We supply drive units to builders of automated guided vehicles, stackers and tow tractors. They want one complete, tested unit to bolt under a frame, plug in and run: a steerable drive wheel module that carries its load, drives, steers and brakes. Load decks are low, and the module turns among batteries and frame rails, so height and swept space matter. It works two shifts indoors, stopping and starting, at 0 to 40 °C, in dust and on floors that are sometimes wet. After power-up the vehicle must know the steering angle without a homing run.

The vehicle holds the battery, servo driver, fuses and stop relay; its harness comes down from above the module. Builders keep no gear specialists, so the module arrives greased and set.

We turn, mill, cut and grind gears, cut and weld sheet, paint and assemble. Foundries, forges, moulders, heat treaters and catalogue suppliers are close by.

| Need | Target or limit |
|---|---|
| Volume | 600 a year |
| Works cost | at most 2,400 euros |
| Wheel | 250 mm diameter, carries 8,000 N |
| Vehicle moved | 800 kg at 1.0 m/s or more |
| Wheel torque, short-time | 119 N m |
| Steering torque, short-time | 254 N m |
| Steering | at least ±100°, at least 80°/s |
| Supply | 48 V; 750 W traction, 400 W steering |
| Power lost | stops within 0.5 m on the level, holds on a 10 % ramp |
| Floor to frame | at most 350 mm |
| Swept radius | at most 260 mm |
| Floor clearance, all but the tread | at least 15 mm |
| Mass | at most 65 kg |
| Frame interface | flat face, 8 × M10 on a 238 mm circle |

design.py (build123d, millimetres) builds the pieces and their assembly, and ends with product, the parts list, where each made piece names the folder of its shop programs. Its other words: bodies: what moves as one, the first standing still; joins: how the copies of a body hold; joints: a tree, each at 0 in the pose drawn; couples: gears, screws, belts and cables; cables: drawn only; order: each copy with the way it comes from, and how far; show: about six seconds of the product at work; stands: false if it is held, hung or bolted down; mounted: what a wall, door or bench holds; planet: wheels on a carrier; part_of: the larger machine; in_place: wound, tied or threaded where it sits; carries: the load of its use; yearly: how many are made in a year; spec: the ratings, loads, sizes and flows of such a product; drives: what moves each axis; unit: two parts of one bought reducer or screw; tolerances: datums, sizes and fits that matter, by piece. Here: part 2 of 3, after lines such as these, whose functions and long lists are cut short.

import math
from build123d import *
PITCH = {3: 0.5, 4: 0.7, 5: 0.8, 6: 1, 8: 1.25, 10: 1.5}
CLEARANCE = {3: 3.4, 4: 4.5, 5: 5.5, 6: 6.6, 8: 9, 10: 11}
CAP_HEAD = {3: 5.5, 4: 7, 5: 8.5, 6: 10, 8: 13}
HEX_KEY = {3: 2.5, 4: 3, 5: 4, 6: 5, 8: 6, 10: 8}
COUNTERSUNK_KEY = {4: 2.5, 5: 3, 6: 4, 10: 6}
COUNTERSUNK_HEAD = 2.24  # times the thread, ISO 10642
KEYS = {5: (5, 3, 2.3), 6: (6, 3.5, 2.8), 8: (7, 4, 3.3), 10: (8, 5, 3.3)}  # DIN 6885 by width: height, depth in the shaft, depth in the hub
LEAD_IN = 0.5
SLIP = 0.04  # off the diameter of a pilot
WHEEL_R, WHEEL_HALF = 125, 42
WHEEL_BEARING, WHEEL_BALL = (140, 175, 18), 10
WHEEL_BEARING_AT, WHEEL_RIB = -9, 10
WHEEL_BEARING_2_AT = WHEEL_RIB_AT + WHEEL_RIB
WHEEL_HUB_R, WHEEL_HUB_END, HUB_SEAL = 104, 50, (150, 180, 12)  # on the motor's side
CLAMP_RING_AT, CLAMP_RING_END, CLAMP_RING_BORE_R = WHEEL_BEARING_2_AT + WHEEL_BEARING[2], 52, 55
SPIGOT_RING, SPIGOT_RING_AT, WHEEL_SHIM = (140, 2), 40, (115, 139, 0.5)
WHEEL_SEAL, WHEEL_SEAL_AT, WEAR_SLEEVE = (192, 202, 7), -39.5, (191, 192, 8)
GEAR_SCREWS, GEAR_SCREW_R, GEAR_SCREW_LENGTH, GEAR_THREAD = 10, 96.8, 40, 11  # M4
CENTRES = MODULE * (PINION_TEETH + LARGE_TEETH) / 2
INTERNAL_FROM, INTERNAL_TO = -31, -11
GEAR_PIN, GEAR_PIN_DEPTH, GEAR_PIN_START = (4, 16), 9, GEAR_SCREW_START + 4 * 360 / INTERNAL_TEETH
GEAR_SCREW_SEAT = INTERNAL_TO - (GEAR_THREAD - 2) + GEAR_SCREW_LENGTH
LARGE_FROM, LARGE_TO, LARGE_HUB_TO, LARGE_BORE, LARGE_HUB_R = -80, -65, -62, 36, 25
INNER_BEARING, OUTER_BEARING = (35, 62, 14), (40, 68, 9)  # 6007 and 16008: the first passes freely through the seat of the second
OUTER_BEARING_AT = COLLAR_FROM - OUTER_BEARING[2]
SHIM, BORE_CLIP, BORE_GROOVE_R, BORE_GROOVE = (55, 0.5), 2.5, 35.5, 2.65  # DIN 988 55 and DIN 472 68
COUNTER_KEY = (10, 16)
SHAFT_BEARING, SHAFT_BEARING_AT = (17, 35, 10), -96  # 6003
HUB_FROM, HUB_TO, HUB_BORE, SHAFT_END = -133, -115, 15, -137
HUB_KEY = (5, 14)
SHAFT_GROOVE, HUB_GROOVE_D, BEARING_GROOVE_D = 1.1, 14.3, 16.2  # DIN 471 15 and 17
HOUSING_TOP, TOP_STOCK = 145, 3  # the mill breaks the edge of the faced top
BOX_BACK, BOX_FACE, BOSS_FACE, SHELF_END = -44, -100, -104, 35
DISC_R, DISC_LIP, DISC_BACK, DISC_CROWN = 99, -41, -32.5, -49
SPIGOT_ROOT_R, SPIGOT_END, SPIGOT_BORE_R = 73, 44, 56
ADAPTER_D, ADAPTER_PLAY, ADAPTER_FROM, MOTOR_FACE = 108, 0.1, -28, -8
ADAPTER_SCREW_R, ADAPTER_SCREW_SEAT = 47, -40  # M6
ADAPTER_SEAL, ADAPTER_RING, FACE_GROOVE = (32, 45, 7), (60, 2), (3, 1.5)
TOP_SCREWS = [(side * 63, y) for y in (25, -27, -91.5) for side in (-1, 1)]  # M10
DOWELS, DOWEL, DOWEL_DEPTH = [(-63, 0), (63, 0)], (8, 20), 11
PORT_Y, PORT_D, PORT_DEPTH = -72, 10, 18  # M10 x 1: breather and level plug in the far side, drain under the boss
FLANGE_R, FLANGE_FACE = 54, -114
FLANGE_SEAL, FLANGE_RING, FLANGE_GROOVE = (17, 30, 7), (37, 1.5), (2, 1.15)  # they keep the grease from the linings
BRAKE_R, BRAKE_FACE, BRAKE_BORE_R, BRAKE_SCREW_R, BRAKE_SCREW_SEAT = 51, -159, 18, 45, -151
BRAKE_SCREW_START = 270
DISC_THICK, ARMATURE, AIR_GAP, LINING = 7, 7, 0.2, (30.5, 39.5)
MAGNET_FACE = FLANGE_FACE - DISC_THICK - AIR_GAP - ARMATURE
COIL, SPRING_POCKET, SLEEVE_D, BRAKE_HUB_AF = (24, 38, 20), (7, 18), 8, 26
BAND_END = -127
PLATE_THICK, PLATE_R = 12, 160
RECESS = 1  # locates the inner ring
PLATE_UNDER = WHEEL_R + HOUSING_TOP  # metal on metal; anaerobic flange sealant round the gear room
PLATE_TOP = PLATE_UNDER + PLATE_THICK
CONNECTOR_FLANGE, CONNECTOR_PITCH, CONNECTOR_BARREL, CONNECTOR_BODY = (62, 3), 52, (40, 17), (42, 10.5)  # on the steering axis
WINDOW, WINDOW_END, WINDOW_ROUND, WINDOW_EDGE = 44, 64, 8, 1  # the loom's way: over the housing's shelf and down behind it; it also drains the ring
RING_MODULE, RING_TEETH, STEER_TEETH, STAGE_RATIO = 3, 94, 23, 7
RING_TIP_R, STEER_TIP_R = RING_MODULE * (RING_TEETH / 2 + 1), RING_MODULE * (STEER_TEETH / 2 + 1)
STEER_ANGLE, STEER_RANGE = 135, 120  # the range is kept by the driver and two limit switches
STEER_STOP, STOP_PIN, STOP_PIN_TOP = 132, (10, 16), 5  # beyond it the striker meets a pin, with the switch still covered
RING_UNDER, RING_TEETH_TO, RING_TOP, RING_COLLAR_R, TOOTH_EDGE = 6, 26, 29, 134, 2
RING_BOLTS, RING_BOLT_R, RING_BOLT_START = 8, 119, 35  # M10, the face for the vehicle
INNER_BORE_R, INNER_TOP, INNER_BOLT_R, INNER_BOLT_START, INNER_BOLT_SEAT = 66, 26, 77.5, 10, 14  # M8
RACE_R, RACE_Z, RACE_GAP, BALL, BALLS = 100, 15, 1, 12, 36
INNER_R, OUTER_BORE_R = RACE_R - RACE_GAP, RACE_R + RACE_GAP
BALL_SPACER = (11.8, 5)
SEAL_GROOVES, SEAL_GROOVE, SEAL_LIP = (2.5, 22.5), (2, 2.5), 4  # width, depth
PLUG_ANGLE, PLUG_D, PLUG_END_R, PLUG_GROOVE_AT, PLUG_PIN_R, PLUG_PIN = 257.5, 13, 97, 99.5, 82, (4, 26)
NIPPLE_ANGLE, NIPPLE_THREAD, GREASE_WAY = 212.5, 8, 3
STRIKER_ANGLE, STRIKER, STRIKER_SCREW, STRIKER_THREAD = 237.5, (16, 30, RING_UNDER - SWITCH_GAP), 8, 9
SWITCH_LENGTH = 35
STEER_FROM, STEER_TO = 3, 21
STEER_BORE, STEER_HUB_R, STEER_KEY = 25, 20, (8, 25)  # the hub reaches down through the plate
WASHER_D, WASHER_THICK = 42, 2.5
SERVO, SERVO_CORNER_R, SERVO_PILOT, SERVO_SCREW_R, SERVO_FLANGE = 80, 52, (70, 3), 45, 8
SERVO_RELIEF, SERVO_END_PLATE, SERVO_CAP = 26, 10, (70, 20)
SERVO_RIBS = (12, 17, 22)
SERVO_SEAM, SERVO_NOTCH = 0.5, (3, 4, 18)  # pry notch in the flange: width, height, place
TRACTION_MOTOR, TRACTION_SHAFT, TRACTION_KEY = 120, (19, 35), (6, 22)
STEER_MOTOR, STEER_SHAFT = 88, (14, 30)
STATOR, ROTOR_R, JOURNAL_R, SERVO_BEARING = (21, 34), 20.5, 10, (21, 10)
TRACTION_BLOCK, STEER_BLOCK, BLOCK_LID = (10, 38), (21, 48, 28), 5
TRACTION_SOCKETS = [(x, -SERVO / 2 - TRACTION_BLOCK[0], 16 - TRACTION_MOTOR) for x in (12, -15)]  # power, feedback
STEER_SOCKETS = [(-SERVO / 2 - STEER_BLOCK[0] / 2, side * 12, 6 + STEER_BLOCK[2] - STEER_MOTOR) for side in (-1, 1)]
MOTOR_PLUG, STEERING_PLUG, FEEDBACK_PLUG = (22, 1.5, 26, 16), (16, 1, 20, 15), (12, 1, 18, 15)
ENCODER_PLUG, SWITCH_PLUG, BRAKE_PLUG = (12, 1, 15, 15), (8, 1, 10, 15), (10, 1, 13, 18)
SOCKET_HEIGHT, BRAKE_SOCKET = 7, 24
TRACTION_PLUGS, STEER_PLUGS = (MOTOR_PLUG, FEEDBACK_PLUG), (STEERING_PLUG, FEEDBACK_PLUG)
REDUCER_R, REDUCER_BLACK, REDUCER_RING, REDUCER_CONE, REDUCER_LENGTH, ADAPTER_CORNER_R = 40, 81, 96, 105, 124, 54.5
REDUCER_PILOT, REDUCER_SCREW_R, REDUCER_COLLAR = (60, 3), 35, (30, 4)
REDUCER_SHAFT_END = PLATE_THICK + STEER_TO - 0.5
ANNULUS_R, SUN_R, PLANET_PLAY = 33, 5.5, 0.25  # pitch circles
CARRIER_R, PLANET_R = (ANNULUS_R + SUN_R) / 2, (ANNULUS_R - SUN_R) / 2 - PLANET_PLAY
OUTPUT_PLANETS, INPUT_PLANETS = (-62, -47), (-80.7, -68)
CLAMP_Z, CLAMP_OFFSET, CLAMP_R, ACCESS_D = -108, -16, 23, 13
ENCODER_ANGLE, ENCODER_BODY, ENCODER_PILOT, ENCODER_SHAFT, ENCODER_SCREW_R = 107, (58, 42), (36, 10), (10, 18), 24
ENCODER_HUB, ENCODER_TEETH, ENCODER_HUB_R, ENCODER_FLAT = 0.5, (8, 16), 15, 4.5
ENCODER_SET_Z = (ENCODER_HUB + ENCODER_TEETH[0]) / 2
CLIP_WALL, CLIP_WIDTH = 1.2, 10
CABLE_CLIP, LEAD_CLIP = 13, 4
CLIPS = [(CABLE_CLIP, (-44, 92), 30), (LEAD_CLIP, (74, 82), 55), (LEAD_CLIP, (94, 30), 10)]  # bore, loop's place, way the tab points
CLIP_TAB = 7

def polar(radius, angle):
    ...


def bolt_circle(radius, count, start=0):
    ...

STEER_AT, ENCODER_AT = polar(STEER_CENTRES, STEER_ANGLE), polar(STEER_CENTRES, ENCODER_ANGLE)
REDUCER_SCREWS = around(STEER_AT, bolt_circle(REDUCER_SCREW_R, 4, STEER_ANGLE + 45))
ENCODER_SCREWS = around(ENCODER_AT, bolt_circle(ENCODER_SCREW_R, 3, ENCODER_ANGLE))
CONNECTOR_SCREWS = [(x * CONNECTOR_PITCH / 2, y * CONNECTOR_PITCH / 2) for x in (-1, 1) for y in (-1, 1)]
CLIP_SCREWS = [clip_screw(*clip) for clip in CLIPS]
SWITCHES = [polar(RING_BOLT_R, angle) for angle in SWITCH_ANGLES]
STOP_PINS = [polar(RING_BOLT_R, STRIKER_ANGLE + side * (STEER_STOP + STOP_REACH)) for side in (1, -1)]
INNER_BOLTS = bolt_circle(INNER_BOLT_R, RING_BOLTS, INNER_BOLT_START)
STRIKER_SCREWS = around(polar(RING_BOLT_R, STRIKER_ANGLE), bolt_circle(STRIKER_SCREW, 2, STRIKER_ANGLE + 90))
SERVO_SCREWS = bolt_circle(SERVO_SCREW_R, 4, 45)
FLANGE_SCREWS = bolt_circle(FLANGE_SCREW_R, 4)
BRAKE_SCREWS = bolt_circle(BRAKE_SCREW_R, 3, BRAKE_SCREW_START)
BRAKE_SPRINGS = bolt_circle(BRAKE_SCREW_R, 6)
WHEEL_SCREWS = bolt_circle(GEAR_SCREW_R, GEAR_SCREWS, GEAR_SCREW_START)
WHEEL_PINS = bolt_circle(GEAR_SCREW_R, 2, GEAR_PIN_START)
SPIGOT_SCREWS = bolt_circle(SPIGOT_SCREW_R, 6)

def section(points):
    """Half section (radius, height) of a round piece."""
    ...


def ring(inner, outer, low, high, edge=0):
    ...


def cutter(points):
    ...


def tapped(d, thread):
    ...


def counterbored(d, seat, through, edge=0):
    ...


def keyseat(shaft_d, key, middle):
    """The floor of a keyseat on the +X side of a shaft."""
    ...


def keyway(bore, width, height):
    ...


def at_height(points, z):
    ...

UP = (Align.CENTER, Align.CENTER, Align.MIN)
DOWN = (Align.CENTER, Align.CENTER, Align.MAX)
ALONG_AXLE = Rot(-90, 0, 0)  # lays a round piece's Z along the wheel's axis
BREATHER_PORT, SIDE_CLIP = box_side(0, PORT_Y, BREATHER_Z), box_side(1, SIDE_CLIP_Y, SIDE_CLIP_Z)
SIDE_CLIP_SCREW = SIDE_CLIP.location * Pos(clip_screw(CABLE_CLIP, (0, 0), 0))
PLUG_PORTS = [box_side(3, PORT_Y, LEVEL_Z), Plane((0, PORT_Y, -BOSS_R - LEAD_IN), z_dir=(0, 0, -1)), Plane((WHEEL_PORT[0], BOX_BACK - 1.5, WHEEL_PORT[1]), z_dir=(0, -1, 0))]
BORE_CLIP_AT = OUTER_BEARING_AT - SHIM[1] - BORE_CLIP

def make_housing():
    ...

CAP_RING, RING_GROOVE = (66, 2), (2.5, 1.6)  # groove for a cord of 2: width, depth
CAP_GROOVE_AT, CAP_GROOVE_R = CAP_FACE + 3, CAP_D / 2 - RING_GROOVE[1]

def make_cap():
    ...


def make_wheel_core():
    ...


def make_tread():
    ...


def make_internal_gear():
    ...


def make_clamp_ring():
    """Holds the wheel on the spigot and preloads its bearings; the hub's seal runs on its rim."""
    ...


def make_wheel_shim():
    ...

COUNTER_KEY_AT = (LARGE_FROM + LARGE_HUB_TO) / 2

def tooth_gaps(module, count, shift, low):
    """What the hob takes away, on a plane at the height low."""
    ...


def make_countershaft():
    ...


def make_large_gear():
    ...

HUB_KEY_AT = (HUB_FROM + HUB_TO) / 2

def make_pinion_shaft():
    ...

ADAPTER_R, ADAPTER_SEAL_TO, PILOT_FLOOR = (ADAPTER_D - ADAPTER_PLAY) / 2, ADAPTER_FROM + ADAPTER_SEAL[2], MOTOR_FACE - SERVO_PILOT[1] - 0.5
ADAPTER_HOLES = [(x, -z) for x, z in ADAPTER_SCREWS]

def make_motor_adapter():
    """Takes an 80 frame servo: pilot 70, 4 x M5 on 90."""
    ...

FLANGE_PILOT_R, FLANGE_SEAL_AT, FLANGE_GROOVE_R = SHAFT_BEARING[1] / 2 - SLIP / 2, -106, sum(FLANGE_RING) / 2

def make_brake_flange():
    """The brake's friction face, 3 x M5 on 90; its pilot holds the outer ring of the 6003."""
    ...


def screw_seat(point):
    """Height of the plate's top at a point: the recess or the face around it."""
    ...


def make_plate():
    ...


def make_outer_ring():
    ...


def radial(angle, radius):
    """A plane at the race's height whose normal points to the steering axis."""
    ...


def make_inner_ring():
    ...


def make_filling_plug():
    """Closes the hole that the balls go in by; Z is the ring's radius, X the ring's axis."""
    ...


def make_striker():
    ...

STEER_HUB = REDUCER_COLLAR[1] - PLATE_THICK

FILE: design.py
STEER_PINION = [(STEER_BORE / 2, STEER_HUB, LEAD_IN), (STEER_HUB_R, STEER_HUB, LEAD_IN), (STEER_HUB_R, STEER_FROM, 1), (STEER_TIP_R, STEER_FROM), (STEER_TIP_R, STEER_TO, TOOTH_EDGE),
                (STEER_BORE / 2, STEER_TO, LEAD_IN)]


def make_steering_pinion():
    with BuildPart() as pinion:
        revolve(section(STEER_PINION), Axis.Z)
        extrude(tooth_gaps(RING_MODULE, STEER_TEETH, 0, STEER_FROM), amount=STEER_TO - STEER_FROM, mode=Mode.SUBTRACT)
        extrude(keyway(STEER_BORE, STEER_KEY[0], STEER_HUB), amount=STEER_TO - STEER_HUB, mode=Mode.SUBTRACT)
    return pinion.part


WASHER_BOSS = (STEER_BORE / 2 - 0.5, 2)  # centres it in the pinion's bore: radius, height


END_WASHER = [(CLEARANCE[6] / 2, -WASHER_BOSS[1]), (WASHER_BOSS[0], -WASHER_BOSS[1]), (WASHER_BOSS[0], 0), (WASHER_D / 2, 0), (WASHER_D / 2, WASHER_THICK, 0.3),
              (COUNTERSUNK_HEAD * 3, WASHER_THICK), (CLEARANCE[6] / 2, WASHER_THICK - COUNTERSUNK_HEAD * 3 + CLEARANCE[6] / 2)]


def make_end_washer():
    with BuildPart() as washer:
        revolve(section(END_WASHER), Axis.Z)
    return washer.part


ENCODER_GEAR = [(ENCODER_SHAFT[0] / 2, ENCODER_HUB, 0.3), (ENCODER_HUB_R, ENCODER_HUB, LEAD_IN), (ENCODER_HUB_R, ENCODER_TEETH[0]), (STEER_TIP_R, ENCODER_TEETH[0]),
                (STEER_TIP_R, ENCODER_TEETH[1], LEAD_IN), (ENCODER_SHAFT[0] / 2, ENCODER_TEETH[1], 0.3)]


def make_encoder_gear():
    with BuildPart() as gear:
        revolve(section(ENCODER_GEAR), Axis.Z)
        extrude(tooth_gaps(RING_MODULE, STEER_TEETH, 0, ENCODER_TEETH[0]), amount=ENCODER_TEETH[1] - ENCODER_TEETH[0], mode=Mode.SUBTRACT)
        with Locations(Plane((0, 0, ENCODER_SET_Z), z_dir=(1, 0, 0))):
            Cylinder(4 / 2, ENCODER_HUB_R + 1, align=UP, mode=Mode.SUBTRACT)
    return gear.part


# ================================================================ bought: servos
def servo_square(corner_r=SERVO_CORNER_R):
    with BuildSketch() as square:
        Rectangle(SERVO, SERVO)
        Circle(corner_r, mode=Mode.INTERSECT)
    return square.sketch


def servo_case(length):
    """Flange, ribbed body, end plate and encoder cap of an 80 frame servo; the shaft points to +Z."""
    end = length + SERVO_CAP[1]
    with BuildPart() as case:
        extrude(servo_square(), amount=-length)
        with BuildSketch(Plane.XY.offset(-SERVO_FLANGE)):
            with GridLocations(2 * (SERVO_RELIEF + 15), 2 * (SERVO_RELIEF + 15), 2, 2):
                RectangleRounded(30, 30, 5)
        extrude(amount=-length, mode=Mode.SUBTRACT)
        with BuildSketch(Plane.XY.offset(-SERVO_FLANGE)):
            with PolarLocations(SERVO / 2, 4), Locations(*[(0, side * y) for y in SERVO_RIBS for side in (-1, 1)]):
                Rectangle(4, 2.5)
        extrude(amount=SERVO_FLANGE + SERVO_END_PLATE - length, mode=Mode.SUBTRACT)
        # seams of flange and end plate
        for z in (-SERVO_FLANGE, SERVO_END_PLATE - length):
            with BuildSketch(Plane.XY.offset(z)):
                Rectangle(SERVO + 1, SERVO + 1)
                Rectangle(SERVO - 2 * SERVO_SEAM, SERVO - 2 * SERVO_SEAM, mode=Mode.SUBTRACT)
            extrude(amount=-SERVO_SEAM, mode=Mode.SUBTRACT)
        with Locations((SERVO_NOTCH[2], SERVO / 2, 0)):
            Box(SERVO_NOTCH[0], 4, SERVO_NOTCH[1], align=DOWN, mode=Mode.SUBTRACT)
        revolve(section([(0, -end), (SERVO_CAP[0] / 2, -end, 3), (SERVO_CAP[0] / 2, -length), (0, -length)]), Axis.Z)
        revolve(section([(0, 0), ((SERVO_PILOT[0] - SLIP) / 2, 0), ((SERVO_PILOT[0] - SLIP) / 2, SERVO_PILOT[1], LEAD_IN), (0, SERVO_PILOT[1])]), Axis.Z)
        with Locations(*SERVO_SCREWS):
            Hole(CLEARANCE[5] / 2)
        front, back = -SERVO_BEARING[1], SERVO_BEARING[1] + 2 - length
        revolve(section([(0, SERVO_PILOT[1]), (JOURNAL_R + 1, SERVO_PILOT[1]), (JOURNAL_R + 1, 0), (SERVO_BEARING[0], 0), (SERVO_BEARING[0], front), (STATOR[1], front), (STATOR[1], back),
                         (SERVO_BEARING[0], back), (SERVO_BEARING[0], 2 - length), (JOURNAL_R + 1, 2 - length), (JOURNAL_R + 1, -length), (SERVO_CAP[0] / 2 - 3, -length),
                         (SERVO_CAP[0] / 2 - 3, 3 - end), (0, 3 - end)]), Axis.Z, mode=Mode.SUBTRACT)
    return case.part


def socket(plug):
    return cutter([(0, 0), (plug[0] / 2, 0), (plug[0] / 2, SOCKET_HEIGHT, LEAD_IN), (0, SOCKET_HEIGHT)])


def lid_screw():
    """The head of a screw in a terminal box's lid."""
    with BuildPart() as head:
        revolve(section([(0, 0), (2.5, 0), (2.5, 1.5, LEAD_IN), (0, 1.5)]), Axis.Z)
        with Locations((0, 0, 1.5)):
            add(hex_socket(2, 1), mode=Mode.SUBTRACT)
    return head.part


def make_traction_motor():
    high, long = TRACTION_BLOCK
    top = Plane((0, -SERVO / 2 - high, long / 2 - TRACTION_MOTOR), x_dir=(1, 0, 0), z_dir=(0, -1, 0))
    with BuildPart() as motor:
        add(servo_case(TRACTION_MOTOR))
        # terminal box and its lid
        with BuildSketch(top):
            RectangleRounded(2 * SERVO_RELIEF - 2, long - 2, 3)
        extrude(amount=-high - 2)
        with BuildSketch(top):
            RectangleRounded(2 * SERVO_RELIEF, long, 3)
        extrude(amount=-BLOCK_LID)
        with Locations(top), Locations(*[(side * (SERVO_RELIEF - 4), long / 2 - 4) for side in (-1, 1)]):
            add(lid_screw())
        for place, plug in zip(TRACTION_SOCKETS, TRACTION_PLUGS):
            add(Pos(place) * Rot(90, 0, 0) * socket(plug))
    return motor.part


def make_steering_motor():
    deep, wide, high = STEER_BLOCK
    x, _, z = STEER_SOCKETS[0]
    with BuildPart() as motor:
        add(servo_case(STEER_MOTOR))
        with BuildSketch(Plane.XY.offset(z)):
            with Locations((x + 2, 0)):
                RectangleRounded(deep + 4, wide, 3)
        extrude(amount=-high)
        with Locations(Plane((x - deep / 2, 0, z - high / 2), x_dir=(0, 1, 0), z_dir=(-1, 0, 0))), GridLocations(wide - 12, high - 8, 2, 2):
            add(lid_screw())
        for place, plug in zip(STEER_SOCKETS, STEER_PLUGS):
            add(Pos(place) * socket(plug))
    return motor.part


def stack(length):
    """Where a servo's laminations begin and end."""
    return SERVO_BEARING[1] + 14 - length, -SERVO_BEARING[1] - 12


def make_stator(length):
    low, high = stack(length)
    with BuildPart() as stator:
        revolve(section(ring(*STATOR, low, high)), Axis.Z)
        revolve(section(ring(STATOR[0] + 2, STATOR[1] - 2, low - 10, high + 10, 3)), Axis.Z)
    return stator.part


def make_rotor(length, shaft, key=None):
    low, high = stack(length)
    front, back, journal, out = -SERVO_BEARING[1], SERVO_BEARING[1] + 2 - length, JOURNAL_R - SLIP / 2, (shaft[0] - SLIP / 2) / 2
    with BuildPart() as rotor:
        revolve(section([(0, -length - 12), (4, -length - 12), (4, 2 - length), (journal, 2 - length), (journal, back + 0.05), (JOURNAL_R + 2, back + 0.05), (JOURNAL_R + 2, low), (ROTOR_R, low),
                         (ROTOR_R, high), (JOURNAL_R + 2, high), (JOURNAL_R + 2, front - 0.05), (journal, front - 0.05), (journal, SERVO_PILOT[1]), (out, SERVO_PILOT[1]),
                         (out, shaft[1], LEAD_IN), (0, shaft[1])]), Axis.Z)
        if key:
            extrude(keyseat(shaft[0], key, TRACTION_KEY_AT), amount=KEYS[key[0]][0], mode=Mode.SUBTRACT)
    return rotor.part


TRACTION_KEY_AT = TRACTION_SHAFT[1] - 4 - TRACTION_KEY[1] / 2


def make_sleeve(inner, outer, height, edge=0):
    with BuildPart() as sleeve:
        revolve(section(ring(inner, outer, 0, height, edge)), Axis.Z)
    return sleeve.part


def make_plug(size):
    """Keyed circular plug with its coupling nut."""
    bore, radius, height = size[0] / 2, size[2] / 2, size[3]
    with BuildPart() as plug:
        revolve(section([(bore, 0), (radius, 0, 0.3), (radius, height, 1), (0, height), (0, SOCKET_HEIGHT), (bore, SOCKET_HEIGHT)]), Axis.Z)
        with Locations((0, 0, height)), PolarLocations(radius, 8):
            Box(2, radius / 4, 6, align=DOWN, mode=Mode.SUBTRACT)
    return plug.part


# ================================================================ bought: planetary reducer
# Two 32006 taper rollers, back to back, carry the overhung pinion: its 3.5 kN at peak puts 7 kN on the front one, whose static rating is 44.
NOSE_BEARING, NOSE_BEARINGS = (REDUCER_COLLAR[0] / 2, 27.5, 17), (-18, -39)
INPUT_BEARING, INPUT_BEARING_AT = (12.5, 23.5, 12), -95
REDUCER_THREAD = 14


def make_reducer_case():
    pilot_r = (REDUCER_PILOT[0] - SLIP) / 2
    with BuildPart() as case:
        revolve(section([(NOSE_BEARING[0] + 2, REDUCER_PILOT[1]), (pilot_r, REDUCER_PILOT[1], LEAD_IN), (pilot_r, 0), (REDUCER_R, 0, LEAD_IN), (REDUCER_R, -REDUCER_BLACK), (ANNULUS_R, -REDUCER_BLACK),
                         (ANNULUS_R, NOSE_BEARINGS[1]), (NOSE_BEARING[1], NOSE_BEARINGS[1]), (NOSE_BEARING[1], -1), (NOSE_BEARING[0] + 2, -1)]), Axis.Z)
        with Locations(*bolt_circle(REDUCER_SCREW_R, 4, 45)):
            add(tapped(6, REDUCER_THREAD), mode=Mode.SUBTRACT)
        # head of the sunk screw that pins the adapter
        with Locations(Plane((*polar(REDUCER_R, 97), 6.5 - REDUCER_BLACK), z_dir=(*polar(1, 97), 0))):
            add(cutter(ring(4, 4.6, -1.2, 1)), mode=Mode.SUBTRACT)
            add(hex_socket(3, 2.5), mode=Mode.SUBTRACT)
    return case.part


def access_plane():
    return Plane((CLAMP_OFFSET, SERVO / 2, CLAMP_Z), x_dir=(1, 0, 0), z_dir=(0, 1, 0))


def make_reducer_adapter():
    """Takes an 80 frame servo: pilot 70, 4 x M5 on 90."""
    floor = SERVO_PILOT[1] + 0.5 - REDUCER_LENGTH
    with BuildPart() as adapter:
        revolve(section([(SUN_R + 2, -REDUCER_BLACK), (REDUCER_R, -REDUCER_BLACK), (REDUCER_R, -REDUCER_RING), (ADAPTER_CORNER_R, -REDUCER_CONE), (ADAPTER_CORNER_R, -REDUCER_LENGTH),
                         (SERVO_PILOT[0] / 2, -REDUCER_LENGTH), (SERVO_PILOT[0] / 2, floor), (CLAMP_R + 2, floor), (CLAMP_R + 2, INPUT_BEARING_AT - 2), (INPUT_BEARING[1] - 3, INPUT_BEARING_AT - 2),
                         (INPUT_BEARING[1] - 3, INPUT_BEARING_AT), (INPUT_BEARING[1], INPUT_BEARING_AT), (INPUT_BEARING[1], INPUT_BEARING_AT + INPUT_BEARING[2]), (SUN_R + 2, INPUT_BEARING_AT + INPUT_BEARING[2])]), Axis.Z)
        Box(SERVO + 0.2, SERVO + 0.2, REDUCER_LENGTH, align=DOWN, mode=Mode.INTERSECT)
        for point in SERVO_SCREWS:
            add(Pos(*point, -REDUCER_LENGTH) * Rot(180, 0, 0) * tapped(5, 11), mode=Mode.SUBTRACT)
        with Locations(access_plane()):
            Cylinder(ACCESS_D / 2 - 1, SERVO * 0.75, mode=Mode.SUBTRACT)
    return adapter.part


def make_access_plug():
    with BuildPart() as plug:
        revolve(section([(0, -5), (ACCESS_D / 2 - 1, -5, LEAD_IN), (ACCESS_D / 2 - 1, 0.1), (ACCESS_D / 2 + 0.5, 0.1), (ACCESS_D / 2 + 0.5, 0.6), (3, 1.5), (0, 1.6)]), Axis.Z)
    return plug.part


PLANETS, PLANET_PIN_R = bolt_circle(CARRIER_R, 3), 5
STEER_SHAFT_END = REDUCER_SHAFT_END - WASHER_BOSS[1]
STEER_KEY_AT = STEER_SHAFT_END - 1 - STEER_KEY[1] / 2


def make_reducer_output():
    """Second carrier and output shaft, 25 with an 8 key and an M6 centre."""
    shaft_r, journal = STEER_BORE / 2 - SLIP / 4, NOSE_BEARING[0] - SLIP / 2
    with BuildPart() as output:
        revolve(section([(3, OUTPUT_PLANETS[1]), (ANNULUS_R - 3, OUTPUT_PLANETS[1]), (ANNULUS_R - 3, NOSE_BEARINGS[1] - 2), (journal + 3, NOSE_BEARINGS[1] - 2), (journal + 3, NOSE_BEARINGS[1] - 0.05),
                         (journal, NOSE_BEARINGS[1] - 0.05), (journal, REDUCER_COLLAR[1]), (shaft_r, REDUCER_COLLAR[1]), (shaft_r, STEER_SHAFT_END, LEAD_IN), (0, STEER_SHAFT_END),
                         (0, OUTPUT_PLANETS[1] + 6), (3, OUTPUT_PLANETS[1] + 6)]), Axis.Z)
        with Locations(*at_height(PLANETS, OUTPUT_PLANETS[1])):
            Cylinder(PLANET_PIN_R, OUTPUT_PLANETS[1] - OUTPUT_PLANETS[0], align=DOWN)
        with Locations((0, 0, STEER_SHAFT_END)):
            add(tapped(6, 18), mode=Mode.SUBTRACT)
        extrude(keyseat(STEER_BORE, STEER_KEY, STEER_KEY_AT), amount=KEYS[STEER_KEY[0]][0], mode=Mode.SUBTRACT)
    return output.part


def make_reducer_carrier():
    """First carrier with the second stage's sun."""
    with BuildPart() as carrier:
        revolve(section([(0, INPUT_PLANETS[1]), (ANNULUS_R - 3, INPUT_PLANETS[1]), (ANNULUS_R - 3, OUTPUT_PLANETS[0] - 0.3), (SUN_R, OUTPUT_PLANETS[0] - 0.3), (SUN_R, OUTPUT_PLANETS[1] - 0.1),
                         (3 - SLIP / 2, OUTPUT_PLANETS[1] - 0.1), (3 - SLIP / 2, OUTPUT_PLANETS[1] + 5.5), (0, OUTPUT_PLANETS[1] + 5.5)]), Axis.Z)
        with Locations(*at_height(PLANETS, INPUT_PLANETS[1])):
            Cylinder(PLANET_PIN_R, INPUT_PLANETS[1] - INPUT_PLANETS[0], align=DOWN)
    return carrier.part


CLAMP_SEAT = 6


def make_reducer_input():
    """First sun and the slit hub that clamps the motor's shaft."""
    low, high, journal, bore_end = CLAMP_Z - 9, CLAMP_Z + 9, INPUT_BEARING[0] - SLIP / 2, STEER_SHAFT[1] + 1 - REDUCER_LENGTH
    with BuildPart() as hub:
        revolve(section([(STEER_SHAFT[0] / 2, low), (CLAMP_R, low), (CLAMP_R, high), (journal + 2, high), (journal + 2, INPUT_BEARING_AT - 0.05), (journal, INPUT_BEARING_AT - 0.05),
                         (journal, INPUT_BEARING_AT + INPUT_BEARING[2] - 0.1), (SUN_R, INPUT_BEARING_AT + INPUT_BEARING[2] - 0.1), (SUN_R, INPUT_PLANETS[1] - 0.1), (0, INPUT_PLANETS[1] - 0.1),
                         (0, bore_end), (STEER_SHAFT[0] / 2, bore_end)]), Axis.Z)
        with Locations((0, 0, low)):
            Box(CLAMP_R + 1, 1.5, high - low, align=(Align.MAX, Align.CENTER, Align.MIN), mode=Mode.SUBTRACT)
        with Locations(access_plane()):
            add(counterbored(5, SERVO / 2 - CLAMP_SEAT, SERVO / 2), mode=Mode.SUBTRACT)
            Cylinder(5 / 2, SERVO, align=DOWN, mode=Mode.SUBTRACT)
    return hub.part


# ================================================================ bought: spring-applied brake
def make_brake_magnet():
    with BuildPart() as magnet:
        revolve(section([(BRAKE_BORE_R, BRAKE_FACE, LEAD_IN), (BRAKE_R, BRAKE_FACE, 1), (BRAKE_R, MAGNET_FACE), (COIL[1], MAGNET_FACE), (COIL[1], MAGNET_FACE - COIL[2]),
                         (COIL[0], MAGNET_FACE - COIL[2]), (COIL[0], MAGNET_FACE), (BRAKE_BORE_R, MAGNET_FACE)]), Axis.Z)
        for point in BRAKE_SCREWS:
            add(Pos(*point, BRAKE_FACE) * Rot(180, 0, 0) * counterbored(5, BRAKE_SCREW_SEAT - BRAKE_FACE, MAGNET_FACE - BRAKE_FACE), mode=Mode.SUBTRACT)
        with Locations(*at_height(bolt_circle(BRAKE_SCREW_R, 3, BRAKE_SCREW_START + 60), BRAKE_FACE)):
            Cylinder(3, 8, align=UP, mode=Mode.SUBTRACT)
        with Locations(*at_height(BRAKE_SPRINGS, MAGNET_FACE)):
            Cylinder(SPRING_POCKET[0] / 2, SPRING_POCKET[1], align=DOWN, mode=Mode.SUBTRACT)
    return magnet.part


def make_brake_armature():
    with BuildPart() as armature:
        revolve(section(ring(BRAKE_BORE_R, BRAKE_R, MAGNET_FACE, MAGNET_FACE + ARMATURE)), Axis.Z)
        with Locations(*BRAKE_SCREWS):
            Hole(SLEEVE_D / 2 + 0.1)
    return armature.part


def make_brake_disc():
    low = FLANGE_FACE - AIR_GAP / 2 - DISC_THICK
    with BuildPart() as disc:
        revolve(section(ring(0, LINING[1], low + 1.5, low + DISC_THICK - 1.5)), Axis.Z)
        revolve(section(ring(*LINING, low, low + DISC_THICK)), Axis.Z)
        with BuildSketch(Plane.XY.offset(low)):
            RegularPolygon(BRAKE_HUB_AF / 2 + 0.03, 6, major_radius=False)
        extrude(amount=DISC_THICK, mode=Mode.SUBTRACT)
    return disc.part


def make_brake_hub():
    with BuildPart() as hub:
        with BuildSketch(Plane.XY.offset(HUB_FROM)):
            RegularPolygon(BRAKE_HUB_AF / 2, 6, major_radius=False)
            Circle(HUB_BORE / 2, mode=Mode.SUBTRACT)
        extrude(amount=HUB_TO - HUB_FROM)
        extrude(keyway(HUB_BORE, HUB_KEY[0], HUB_FROM), amount=HUB_TO - HUB_FROM, mode=Mode.SUBTRACT)
    return hub.part


def make_brake_band():
    with BuildPart() as band:
        revolve(section([(BRAKE_R, FLANGE_FACE), (FLANGE_R, FLANGE_FACE, LEAD_IN), (FLANGE_R, BAND_END + 1, 1), (BRAKE_R + 1, BAND_END + 1), (BRAKE_R + 1, MAGNET_FACE - 1), (BRAKE_R, MAGNET_FACE - 1)]), Axis.Z)
    return band.part


# ================================================================ bought: sensors and wiring
ENCODER_OUTLET = Rot(0, 0, 240) * Pos(ENCODER_BODY[0] / 2 + 1, 0, -32) * Rot(0, 90, 0)


def make_encoder_body():
    pilot_r = (ENCODER_PILOT[0] - SLIP) / 2
    with BuildPart() as body:
        revolve(section([(0, -ENCODER_BODY[1]), (ENCODER_BODY[0] / 2, -ENCODER_BODY[1], 2), (ENCODER_BODY[0] / 2, 0), (pilot_r, 0), (pilot_r, ENCODER_PILOT[1], LEAD_IN),
                         (ENCODER_SHAFT[0] / 2 + SLIP / 2, ENCODER_PILOT[1]), (ENCODER_SHAFT[0] / 2 + SLIP / 2, -10), (9, -10), (9, -13), (0, -13)]), Axis.Z)
        with Locations(*bolt_circle(ENCODER_SCREW_R, 3)):
            add(tapped(4, 10), mode=Mode.SUBTRACT)
        with Locations(ENCODER_OUTLET):
            Cylinder(ENCODER_PLUG[2] / 2, 4, align=DOWN)
            add(socket(ENCODER_PLUG))
    return body.part


def make_encoder_shaft():
    radius, top = ENCODER_SHAFT[0] / 2 - SLIP / 4, ENCODER_PILOT[1] + ENCODER_SHAFT[1]
    with BuildPart() as shaft:
        revolve(section([(0, -12.95), (8.5, -12.95), (8.5, -10.05), (radius, -10.05), (radius, top, LEAD_IN), (0, top)]), Axis.Z)
        with Locations((ENCODER_FLAT, 0, PLATE_THICK)):
            Box(2, ENCODER_SHAFT[0], top, align=(Align.MIN, Align.CENTER, Align.MIN), mode=Mode.SUBTRACT)
    return shaft.part


def make_connector():
    """Sealed bayonet receptacle; the loom leaves its potted back toward +Y."""
    radius, height = CONNECTOR_BARREL[0] / 2, CONNECTOR_BARREL[1]
    with BuildPart() as connector:
        with BuildSketch():
            RectangleRounded(CONNECTOR_FLANGE[0], CONNECTOR_FLANGE[0], 5)
            with Locations(*CONNECTOR_SCREWS):
                Circle(CLEARANCE[4] / 2, mode=Mode.SUBTRACT)
        extrude(amount=CONNECTOR_FLANGE[1])
        with BuildSketch():
            RectangleRounded(CONNECTOR_BODY[0], CONNECTOR_BODY[0], WINDOW_ROUND)
        extrude(amount=-CONNECTOR_BODY[1])
        revolve(section([(0, 0), (radius, 0), (radius, height, LEAD_IN), (radius - 2, height, LEAD_IN), (radius - 2, height - 10), (0, height - 10)]), Axis.Z)
        # three bayonet pins and the key
        with PolarLocations(radius, 3), Locations((0, 0, height - 5)):
            Cylinder(1.5, 4, rotation=(0, 90, 0))
        with Locations((0, radius - 2, height - 1)):
            Box(3, 2, 9, align=DOWN)
    return connector.part


def make_brake_socket():
    with BuildPart() as body:
        revolve(section(ring(0, CABLE_CLIP / 2, -BRAKE_SOCKET, 0, LEAD_IN)), Axis.Z)
        add(socket(BRAKE_PLUG))
    return body.part


def make_breather():
    with BuildPart() as breather:
        revolve(section([(2, -8), (PORT_D / 2, -8, LEAD_IN), (PORT_D / 2, 6), (6.5, 6), (6.5, 12, 1.5), (0, 12), (0, 9), (2, 9)]), Axis.Z)
        with BuildSketch(Plane.XY.offset(1)):
            RegularPolygon(13 / 2, 6, major_radius=False)
            Circle(2, mode=Mode.SUBTRACT)
        extrude(amount=4)
        with Locations((0, 0, 7.5)):
            Cylinder(1, 14, rotation=(90, 0, 0), mode=Mode.SUBTRACT)
    return breather.part


def make_clip(bore):
    """P-clip under a plate at z = 0; its tab points to +X."""
    radius = bore / 2 + CLIP_WALL
    with BuildPart() as clip:
        with BuildSketch(Plane.XZ):
            with Locations((0, -radius)):
                Circle(radius)
            Rectangle(radius + CLIP_TAB + 5, 2 * CLIP_WALL, align=(Align.MIN, Align.MAX))
            with Locations((0, -radius)):
                Circle(bore / 2, mode=Mode.SUBTRACT)
        extrude(amount=CLIP_WIDTH / 2, both=True)
        with Locations((radius + CLIP_TAB, 0)):
            Hole(CLEARANCE[4] / 2)
    return clip.part


# ================================================================ bought: standard parts
def hex_socket(across, depth):
    with BuildPart() as socket:
        with BuildSketch():
            RegularPolygon(across / 2, 6, major_radius=False)
        extrude(amount=depth, both=True)
    return socket.part


def make_cap_screw(d, length):
    with BuildPart() as screw:
        revolve(section([(0, -length), (d / 2, -length, d / 10), (d / 2, 0), (CAP_HEAD[d] / 2, 0), (CAP_HEAD[d] / 2, d, d / 10), (0, d)]), Axis.Z)
        with Locations((0, 0, d)):
            add(hex_socket(HEX_KEY[d], 0.55 * d), mode=Mode.SUBTRACT)
    return screw.part


def make_countersunk_screw(d, length):
    head = COUNTERSUNK_HEAD * d / 2
    with BuildPart() as screw:
        revolve(section([(0, -length), (d / 2, -length, d / 10), (d / 2, d / 2 - head), (head, 0), (0, 0)]), Axis.Z)
        add(hex_socket(COUNTERSUNK_KEY[d], 0.44 * d), mode=Mode.SUBTRACT)
    return screw.part


def make_set_screw(d, length):
    with BuildPart() as screw:
        revolve(section([(0, -length), (d / 2, -length, d / 10), (d / 2, 0), (0, 0)]), Axis.Z)
        add(hex_socket(d / 2, d / 2), mode=Mode.SUBTRACT)
    return screw.part


def make_lock_nut():
    with BuildPart() as nut:
        with BuildSketch():
            RegularPolygon(13 / 2, 6, major_radius=False)
            Circle(8 / 2, mode=Mode.SUBTRACT)
        extrude(amount=4)
    return nut.part


def make_nipple():
    with BuildPart() as nipple:
        revolve(section([(1, -5.5), (3, -5.5), (3, 1), (2.2, 3), (2.2, 6), (3.25, 7.5), (3.25, 8.5), (2, 10), (1, 10)]), Axis.Z)
        with BuildSketch():
            RegularPolygon(7 / 2, 6, major_radius=False)
            Circle(1, mode=Mode.SUBTRACT)
        extrude(amount=3)
    return nipple.part


def make_key(width, length):
    with BuildPart() as key:
        with BuildSketch(Plane.YZ):
            SlotOverall(length, width, rotation=90)
        extrude(amount=KEYS[width][0])
    return key.part


def make_circlip(groove_r, width, thick):
    """An open ring that sits on the floor of its groove; a negative width is one for a bore."""
    with BuildPart() as clip:
        revolve(section(ring(*sorted((groove_r, groove_r + width)), 0, thick)), Axis.Z, revolution_arc=340)
    return clip.part


def make_bearing(size, inner):
    bore, outside, width = size[0] / 2, size[1] / 2, size[2]
    thick = 0.32 * (outside - bore)
    with BuildPart() as bearing:
        if inner:
            revolve(section(ring(bore, bore + thick, 0, width, 0.3)), Axis.Z)
        else:
            revolve(section([(bore + thick + 0.1, 0.2), (outside - thick, 0.2), (outside - thick, 0), (outside, 0, 0.3), (outside, width, 0.3), (outside - thick, width),
                             (outside - thick, width - 0.2), (bore + thick + 0.1, width - 0.2)]), Axis.Z)
    return bearing.part


def make_wheel_bearing(inner):
    """With its raceway, since the balls carry the preload from one ring to the other."""
    with BuildPart() as bearing:
        add(make_bearing(WHEEL_BEARING, inner))
        with Locations((0, 0, WHEEL_BEARING[2] / 2)):
            Torus(sum(WHEEL_BEARING[:2]) / 4, (WHEEL_BALL + (SLIP if inner else 0)) / 2, mode=Mode.SUBTRACT if inner else Mode.ADD)
    return bearing.part


def make_lip_seal(bore, outside, width):
    lip, rim = bore / 2, outside / 2
    with BuildPart() as seal:
        revolve(section([(lip + 0.5, 0), (rim, 0, 0.3), (rim, width), (rim - 1.5, width), (rim - 1.5, 1.5), (lip + 2, 1.5), (lip + 2, width - 1), (lip + 0.5, width - 1),
                         (lip, width - 2), (lip, width - 3), (lip + 0.5, width - 4)]), Axis.Z)
    return seal.part


def make_ring_seal():
    floor, width = INNER_R - SEAL_GROOVE[1], SEAL_GROOVE[0]
    with BuildPart() as seal:
        revolve(section([(floor, 0), (RACE_R, 0), (OUTER_BORE_R - 0.5, width), (OUTER_BORE_R, width + SEAL_LIP - 1.5), (OUTER_BORE_R, width + SEAL_LIP), (RACE_R, width + SEAL_LIP),
                         (INNER_R + 0.3, width), (floor, width)]), Axis.Z)
    return seal.part


def make_o_ring(bore, cord):
    with BuildPart() as o_ring:
        Torus((bore + cord) / 2, cord / 2)
    return o_ring.part


def make_ball():
    with BuildPart() as ball:
        Sphere(BALL / 2)
    return ball.part


# ================================================================ places
def meshing(angle, count, other):
    """How far a gear of `other` teeth is turned that stands at `angle` from an unturned gear of `count` teeth."""
    return angle + 180 + 180 / other + angle * count / other


FLIP = Rot(180, 0, 0)
AXLE = Pos(0, 0, WHEEL_R) * ALONG_AXLE
WHEEL = AXLE * Rot(0, 0, -90)
COUNTER = Pos(0, 0, CENTRES) * WHEEL
SHAFT = AXLE * Rot(0, 0, 90)
MOTOR = AXLE * Pos(0, 0, MOTOR_FACE) * Rot(0, 180, 0)
ROTOR = SHAFT * Pos(0, 0, MOTOR_FACE) * FLIP
DECK = Pos(0, 0, PLATE_TOP)
UNDER = Pos(0, 0, PLATE_UNDER)
REDUCER = UNDER * Pos(STEER_AT) * Rot(0, 0, STEER_ANGLE)
STEER_SERVO = REDUCER * Pos(0, 0, -REDUCER_LENGTH)
OUTPUT = UNDER * Pos(STEER_AT) * Rot(0, 0, meshing(STEER_ANGLE, RING_TEETH, STEER_TEETH))
PINION = Pos(0, 0, PLATE_THICK) * OUTPUT
ENCODER = UNDER * Pos(ENCODER_AT) * Rot(0, 0, ENCODER_ANGLE)
ENCODER_SPINDLE = UNDER * Pos(ENCODER_AT) * Rot(0, 0, meshing(ENCODER_ANGLE, RING_TEETH, STEER_TEETH))
ENCODER_WHEEL = Pos(0, 0, PLATE_THICK) * ENCODER_SPINDLE
BALL_ANGLES = [PLUG_ANGLE + 360 * k / BALLS for k in range(BALLS)]
SPACER_ANGLES = [PLUG_ANGLE + 360 * (k + 0.5) / BALLS for k in range(BALLS)]
PLUG_PLACES = [MOTOR * Pos(place) * Rot(90, 0, 0) for place in TRACTION_SOCKETS] + [STEER_SERVO * Pos(place) for place in STEER_SOCKETS]

SWITCH_PLUGS = [DECK * Pos(*p, SOCKET_HEIGHT - SWITCH_LENGTH) * FLIP for p in SWITCHES]
HOUSING = Pos(0, 0, WHEEL_R)
BRAKE_COUPLING = HOUSING * SIDE_CLIP.location * Pos(0, BRAKE_SOCKET / 2, CABLE_CLIP / 2 + CLIP_WALL) * Rot(-90, 0, 0)


def lift(z):
    return Pos(0, 0, z)


def key_place(shaft_d, key, middle):
    return Pos(shaft_d / 2 - KEYS[key[0]][1], 0, middle)


if __name__ == "__main__":
    ball, ball_spacer, ring_seal = make_ball(), make_sleeve(0, BALL_SPACER[0] / 2, BALL_SPACER[1], LEAD_IN), make_ring_seal()
    ring_screw, plate_screw, gear_screw = make_cap_screw(8, 25), make_countersunk_screw(10, 30), make_cap_screw(4, GEAR_SCREW_LENGTH)
    adapter_screw, motor_screw, brake_screw = make_cap_screw(6, 25), make_cap_screw(5, 16), make_cap_screw(5, 45)
    flange_screw, reducer_screw, encoder_screw = make_countersunk_screw(5, 20), make_countersunk_screw(6, 20), make_countersunk_screw(4, 20)
    striker_screw, spigot_screw, short_screw = make_countersunk_screw(5, 12), make_countersunk_screw(5, 16), make_cap_screw(4, 10)
    stop_pin, port_plug = make_sleeve(0, STOP_PIN[0] / 2, STOP_PIN[1], 1), make_set_screw(PORT_D, 8)
    feedback_plug, switch_plug, cable_clip, lead_clip = make_plug(FEEDBACK_PLUG), make_plug(SWITCH_PLUG), make_clip(CABLE_CLIP), make_clip(LEAD_CLIP)
    dowel, switch, lock_nut = make_sleeve(0, DOWEL[0] / 2, DOWEL[1], 0.8), make_sleeve(0, 4, SWITCH_LENGTH, 0.3), make_lock_nut()
    gear_pin = make_sleeve(1.2, GEAR_PIN[0] / 2, GEAR_PIN[1], 0.3)
    wheel_inner, wheel_outer = make_wheel_bearing(True), make_wheel_bearing(False)
    servo_bearing, servo_encoder = make_sleeve(JOURNAL_R, *SERVO_BEARING, 0.3), make_sleeve(4.5, 24, 12)
    reducer_bearing = make_sleeve(*NOSE_BEARING, 0.3)
    output_planet, input_planet = (make_sleeve(PLANET_PIN_R, PLANET_R, high - low) for low, high in (OUTPUT_PLANETS, INPUT_PLANETS))
    brake_sleeve = make_sleeve(CLEARANCE[5] / 2, SLEEVE_D / 2, FLANGE_FACE - MAGNET_FACE)
    brake_spring = make_sleeve(2.2, SPRING_POCKET[0] / 2 - 0.2, SPRING_POCKET[1])
    assembly = Compound(children=[
        DECK * make_outer_ring(),  # Outer ring-1
        DECK * Rot(0, 0, STRIKER_ANGLE) * Pos(RING_BOLT_R, 0, RING_UNDER - STRIKER[2]) * FLIP * make_striker(),  # Striker-1
        *[DECK * Pos(*p, RING_UNDER - STRIKER[2]) * FLIP * striker_screw for p in STRIKER_SCREWS],  # Striker screw
        DECK * make_inner_ring(),  # Inner ring-1
        *[DECK * Pos(*polar(RACE_R, a), RACE_Z) * ball for a in BALL_ANGLES],  # Ball
        *[DECK * Rot(0, 0, a) * Pos(RACE_R, BALL_SPACER[1] / 2, RACE_Z) * Rot(90, 0, 0) * ball_spacer for a in SPACER_ANGLES],  # Ball spacer
        DECK * Rot(0, 0, PLUG_ANGLE) * lift(RACE_Z) * Rot(0, 90, 0) * make_filling_plug(),  # Filling plug-1
        DECK * Pos(*polar(PLUG_PIN_R, PLUG_ANGLE), -RECESS) * make_sleeve(0, PLUG_PIN[0] / 2, PLUG_PIN[1], 0.4),  # Plug pin-1
        *[DECK * lift(z) * ring_seal for z in SEAL_GROOVES],  # Ring seal
        DECK * radial(NIPPLE_ANGLE, INNER_BORE_R - 0.15).location * make_nipple(),  # Grease nipple-1
        *[DECK * Pos(*p, INNER_BOLT_SEAT) * ring_screw for p in INNER_BOLTS],  # Ring screw
        DECK * make_plate(),  # Plate-1
        *[DECK * Pos(*p, screw_seat(p)) * plate_screw for p in TOP_SCREWS],  # Plate screw
        *[Pos(*p, WHEEL_R + HOUSING_TOP - DOWEL_DEPTH) * dowel for p in DOWELS],  # Dowel
        *[DECK * Pos(*p, STOP_PIN_TOP - STOP_PIN[1]) * stop_pin for p in STOP_PINS],  # Stop pin
        HOUSING * make_housing(),  # Housing-1
        AXLE * lift(DISC_LIP) * make_sleeve(WEAR_SLEEVE[0] / 2, WEAR_SLEEVE[1] / 2, WEAR_SLEEVE[2], 0.2),  # Wear sleeve-1
        HOUSING * BREATHER_PORT.location * make_breather(),  # Breather-1
        *[HOUSING * port.location * lift(-0.5) * port_plug for port in PLUG_PORTS],  # Fill plug
        COUNTER * make_cap(),  # Cap-1
        COUNTER * lift(CAP_GROOVE_AT) * make_o_ring(*CAP_RING),  # Cap seal-1
        COUNTER * make_countershaft(),  # Countershaft-1
        COUNTER * key_place(LARGE_BORE, COUNTER_KEY, COUNTER_KEY_AT) * make_key(*COUNTER_KEY),  # Gear key-1
        COUNTER * make_large_gear(),  # Large gear-1
        COUNTER * lift(LARGE_HUB_TO) * make_bearing(INNER_BEARING, True),  # Back bearing inner-1
        COUNTER * lift(LARGE_HUB_TO) * make_bearing(INNER_BEARING, False),  # Back bearing outer-1
        COUNTER * lift(OUTER_BEARING_AT) * make_bearing(OUTER_BEARING, True),  # Front bearing inner-1
        COUNTER * lift(OUTER_BEARING_AT) * make_bearing(OUTER_BEARING, False),  # Front bearing outer-1
        COUNTER * lift(OUTER_BEARING_AT - SHIM[1]) * make_sleeve(SHIM[0] / 2, OUTER_BEARING[1] / 2 - 0.1, SHIM[1]),  # Shim-1
        COUNTER * lift(BORE_CLIP_AT) * make_circlip(BORE_GROOVE_R, -6, BORE_CLIP),  # Bore circlip-1
        SHAFT * make_pinion_shaft(),  # Pinion shaft-1
        SHAFT * lift(SHAFT_BEARING_AT) * make_bearing(SHAFT_BEARING, True),  # Shaft bearing inner-1
        SHAFT * lift(SHAFT_BEARING_AT) * make_bearing(SHAFT_BEARING, False),  # Shaft bearing outer-1
        SHAFT * lift(SHAFT_BEARING_AT - 1) * make_circlip(BEARING_GROOVE_D / 2, 2.3, 1),  # Shaft circlip-1
        SHAFT * key_place(HUB_BORE, HUB_KEY, HUB_KEY_AT) * make_key(*HUB_KEY),  # Hub key-1
        SHAFT * lift(HUB_FROM - 1) * make_circlip(HUB_GROOVE_D / 2, 2.2, 1),  # Hub circlip-1
        WHEEL * make_wheel_core(),  # Wheel core-1
        WHEEL * make_tread(),  # Tread-1
        WHEEL * make_internal_gear(),  # Internal gear-1
        *[WHEEL * Pos(*p, GEAR_SCREW_SEAT) * gear_screw for p in WHEEL_SCREWS],  # Gear screw
        *[WHEEL * Pos(*p, INTERNAL_TO - GEAR_PIN[1] / 2) * gear_pin for p in WHEEL_PINS],  # Gear pin
        WHEEL * lift(WHEEL_SEAL_AT) * make_lip_seal(*WHEEL_SEAL),  # Wheel seal-1
        *[WHEEL * lift(y) * wheel_inner for y in (WHEEL_BEARING_AT, WHEEL_BEARING_2_AT)],  # Wheel bearing inner
        *[WHEEL * lift(y) * wheel_outer for y in (WHEEL_BEARING_AT, WHEEL_BEARING_2_AT)],  # Wheel bearing outer
        WHEEL * lift(WHEEL_HUB_END) * FLIP * make_lip_seal(*HUB_SEAL),  # Hub seal-1
        AXLE * lift(SPIGOT_END) * make_wheel_shim(),  # Wheel shim-1
        AXLE * make_clamp_ring(),  # Clamp ring-1
        AXLE * lift(SPIGOT_RING_AT) * make_o_ring(*SPIGOT_RING),  # Spigot ring-1
        *[AXLE * Pos(*p, CLAMP_RING_END) * spigot_screw for p in SPIGOT_SCREWS],  # Spigot screw
        AXLE * make_motor_adapter(),  # Motor adapter-1
        AXLE * lift(ADAPTER_SEAL_TO) * FLIP * make_lip_seal(*ADAPTER_SEAL),  # Adapter seal-1
        AXLE * lift(ADAPTER_FROM + FACE_GROOVE[1] / 2) * make_o_ring(*ADAPTER_RING),  # Adapter ring-1
        *[AXLE * Pos(*p, ADAPTER_SCREW_SEAT) * FLIP * adapter_screw for p in ADAPTER_HOLES],  # Adapter screw
        MOTOR * make_traction_motor(),  # Traction motor-1
        MOTOR * make_stator(TRACTION_MOTOR),  # Traction stator-1
        ROTOR * make_rotor(TRACTION_MOTOR, TRACTION_SHAFT, TRACTION_KEY),  # Traction rotor-1
        *[MOTOR * lift(z) * servo_bearing for z in (-SERVO_BEARING[1], 2 - TRACTION_MOTOR)],  # Traction bearing
        MOTOR * lift(-TRACTION_MOTOR - 12) * servo_encoder,  # Traction encoder-1
        ROTOR * key_place(TRACTION_SHAFT[0], TRACTION_KEY, TRACTION_KEY_AT) * make_key(*TRACTION_KEY),  # Motor key-1
        *[place * Pos(*p, -SERVO_FLANGE) * FLIP * motor_screw for place in (MOTOR, STEER_SERVO) for p in SERVO_SCREWS],  # Motor screw
        AXLE * make_brake_flange(),  # Brake flange-1
        AXLE * lift(FLANGE_SEAL_AT) * make_lip_seal(*FLANGE_SEAL),  # Flange seal-1
        AXLE * lift(BOSS_FACE - FLANGE_GROOVE[1] / 2) * make_o_ring(*FLANGE_RING),  # Flange ring-1
        *[AXLE * Pos(*p, FLANGE_FACE) * FLIP * flange_screw for p in FLANGE_SCREWS],  # Flange screw
        AXLE * make_brake_magnet(),  # Brake magnet-1
        AXLE * lift(MAGNET_FACE - COIL[2]) * make_sleeve(*COIL[:2], COIL[2] - 1),  # Brake coil-1
        AXLE * make_brake_armature(),  # Brake armature-1
        *[AXLE * Pos(*p, MAGNET_FACE - SPRING_POCKET[1]) * brake_spring for p in BRAKE_SPRINGS],  # Brake spring
        *[AXLE * Pos(*p, MAGNET_FACE) * brake_sleeve for p in BRAKE_SCREWS],  # Brake sleeve
        AXLE * make_brake_band(),  # Brake band-1
        SHAFT * make_brake_disc(),  # Brake disc-1
        SHAFT * make_brake_hub(),  # Brake hub-1
        *[AXLE * Pos(*p, BRAKE_SCREW_SEAT) * FLIP * brake_screw for p in BRAKE_SCREWS],  # Brake screw
        REDUCER * make_reducer_case(),  # Reducer case-1
        REDUCER * make_reducer_adapter(),  # Reducer adapter-1
        *[REDUCER * lift(z) * reducer_bearing for z in NOSE_BEARINGS],  # Reducer bearing
        REDUCER * lift(INPUT_BEARING_AT) * make_sleeve(*INPUT_BEARING, 0.3),  # Input bearing-1
        OUTPUT * make_reducer_output(),  # Reducer output-1
        *[OUTPUT * Pos(*p, OUTPUT_PLANETS[0]) * output_planet for p in PLANETS],  # Output planet
        REDUCER * make_reducer_carrier(),  # Reducer carrier-1
        *[REDUCER * Pos(*p, INPUT_PLANETS[0]) * input_planet for p in PLANETS],  # Input planet
        REDUCER * make_reducer_input(),  # Reducer input-1
        REDUCER * access_plane().location * lift(CLAMP_SEAT - SERVO / 2) * motor_screw,  # Clamp screw-1
        REDUCER * access_plane().location * make_access_plug(),  # Access plug-1
        *[DECK * Pos(p) * reducer_screw for p in REDUCER_SCREWS],  # Reducer screw
        STEER_SERVO * make_steering_motor(),  # Steering motor-1
        STEER_SERVO * make_stator(STEER_MOTOR),  # Steering stator-1
        STEER_SERVO * make_rotor(STEER_MOTOR, STEER_SHAFT),  # Steering rotor-1
        *[STEER_SERVO * lift(z) * servo_bearing for z in (-SERVO_BEARING[1], 2 - STEER_MOTOR)],  # Steering bearing
        STEER_SERVO * lift(-STEER_MOTOR - 12) * servo_encoder,  # Steering encoder-1
        OUTPUT * key_place(STEER_BORE, STEER_KEY, STEER_KEY_AT) * make_key(*STEER_KEY),  # Pinion key-1
        PINION * make_steering_pinion(),  # Steering pinion-1
        PINION * lift(STEER_TO) * make_end_washer(),  # End washer-1
        PINION * lift(STEER_TO + WASHER_THICK) * reducer_screw,  # Pinion screw-1
        ENCODER * make_encoder_body(),  # Angle encoder-1
        ENCODER_SPINDLE * make_encoder_shaft(),  # Encoder shaft-1
        *[DECK * Pos(p) * encoder_screw for p in ENCODER_SCREWS],  # Encoder screw
        ENCODER_WHEEL * make_encoder_gear(),  # Encoder gear-1
        ENCODER_WHEEL * Pos(ENCODER_FLAT + 10, 0, ENCODER_SET_Z) * Rot(0, 90, 0) * make_set_screw(4, 10),  # Set screw-1
        *[DECK * Pos(*p, -SWITCH_LENGTH) * switch for p in SWITCHES],  # Limit switch
        *[UNDER * Pos(p) * FLIP * lock_nut for p in SWITCHES],  # Lock nut
        DECK * lift(-RECESS) * make_connector(),  # Connector-1
        *[DECK * Pos(*p, CONNECTOR_FLANGE[1] - RECESS) * short_screw for p in CONNECTOR_SCREWS],  # Connector screw
        PLUG_PLACES[0] * make_plug(MOTOR_PLUG),  # Motor plug-1
        PLUG_PLACES[2] * make_plug(STEERING_PLUG),  # Steering plug-1
        *[place * feedback_plug for place in PLUG_PLACES[1::2]],  # Feedback plug
        ENCODER * ENCODER_OUTLET * make_plug(ENCODER_PLUG),  # Encoder plug-1
        *[place * switch_plug for place in SWITCH_PLUGS],  # Switch plug
        BRAKE_COUPLING * make_brake_socket(),  # Brake socket-1
        BRAKE_COUPLING * make_plug(BRAKE_PLUG),  # Brake plug-1
        UNDER * Pos(CLIPS[0][1]) * Rot(0, 0, CLIPS[0][2]) * cable_clip,  # Cable clip-1
        HOUSING * SIDE_CLIP.location * FLIP * cable_clip,  # Cable clip-2
        *[UNDER * Pos(at) * Rot(0, 0, way) * lead_clip for _, at, way in CLIPS[1:]],  # Lead clip
        *[UNDER * Pos(*p, -2 * CLIP_WALL) * FLIP * short_screw for p in CLIP_SCREWS],  # Clip screw
        HOUSING * SIDE_CLIP_SCREW * lift(2 * CLIP_WALL) * short_screw,  # Clip screw-4
    ])


# ================================================================ the product
def copies(piece, last, first=1):
    return [f"{piece}-{k}" for k in range(first, last + 1)]


def one(*pieces):
    return [f"{piece}-1" for piece in pieces]


def made(piece, material, finish, **more):
    return {piece: {"folder": piece.lower().replace(" ", "_"), "material": material, "finish": finish, **more}}


def unit(name, parts):
    """The parts of one bought unit: piece: (finish, material, grams[, threads])."""
    return {piece: {"bought": name, "finish": part[0], "material": part[1], "grams": part[2], **({"threads": part[3]} if len(part) > 3 else {})} for piece, part in parts.items()}


def thread(d, start, end, male=False, pitch=None):
    return {"male": male, "d": d, "pitch": pitch or PITCH[d], "from": list(start), "to": list(end)}


def holes(d, places, top, bottom):
    return [thread(d, (x, y, top), (x, y, bottom)) for x, y in places]


def sockets(places, way, plugs):
    return [thread(plug[0], place, Vector(place) + Vector(way) * SOCKET_HEIGHT, True, plug[1]) for place, plug in zip(places, plugs)]


def plug(name, size, grams):
    return {"bought": name, "finish": "black plastic", "material": "PA6", "grams": grams, "threads": [thread(size[0], (0, 0, 0), (0, 0, SOCKET_HEIGHT), False, size[1])]}


def standard(name, finish="blackened steel"):
    return {"bought": name, "finish": finish}


def steel(name, finish="steel", **more):
    return {"bought": name, "finish": finish, "material": "steel", **more}


def rubber(name):
    return {"bought": name, "finish": "black rubber", "material": "rubber NBR"}


def circlip(name):
    return {"bought": name, "finish": "blackened steel", "material": "spring steel", "flexible": True}


def put(names, way, travel):
    return {"put": names if isinstance(names, list) else [names], "from": list(way), "travel": travel}


def loaded(copy, angle):
    """A ball or spacer goes in by the filling hole and is pushed round the race."""
    step = {"put": [copy], "path": [[*polar(-50, PLUG_ANGLE), 0], [0, 0, 30]]}
    behind, ahead = ({f"Ball spacer-{k}": [*polar(0.23, PLUG_ANGLE + way), 0]} for k, way in ((BALLS, -90), (1, 90)))
    if angle == PLUG_ANGLE:
        return {**step, "aside": {**behind, **ahead}}
    return {**step, "aside": behind if angle in BALL_ANGLES else {}, "turn": {"at": [0, 0, 0], "axis": [0, 0, 1], "angle": PLUG_ANGLE - angle}}


def spot(place, point=(0, 0, 0)):
    return [round(v, 2) for v in (place * Pos(point)).position]


def heading(place, way):
    return [round(b - a, 3) for a, b in zip(place.position, (place * Pos(way)).position)]


def cable(d, *points, finish="black rubber"):
    return {"d": d, "finish": finish, "through": [["carrier", *[list(v) for v in point]] for point in points]}


def from_connector(x, z=0):
    """A cable leaves the connector's back in the plate's window, and lies there as far as the shelf's end."""
    return [((x, y, CABLE_Z + z), PLUS_Y) for y in (CONNECTOR_BODY[0] / 2, SHELF_END - 2)]


def into_plug(place, size):
    return spot(place, (0, 0, size[3])), heading(place, BELOW)


def through_clip(k, aside=0, sense=1):
    bore, at, way = CLIPS[k]
    x, y = polar(aside, way)
    return (at[0] + x, at[1] + y, PLATE_UNDER - CLIP_WALL - bore / 2), (*polar(sense, way + 90), 0)
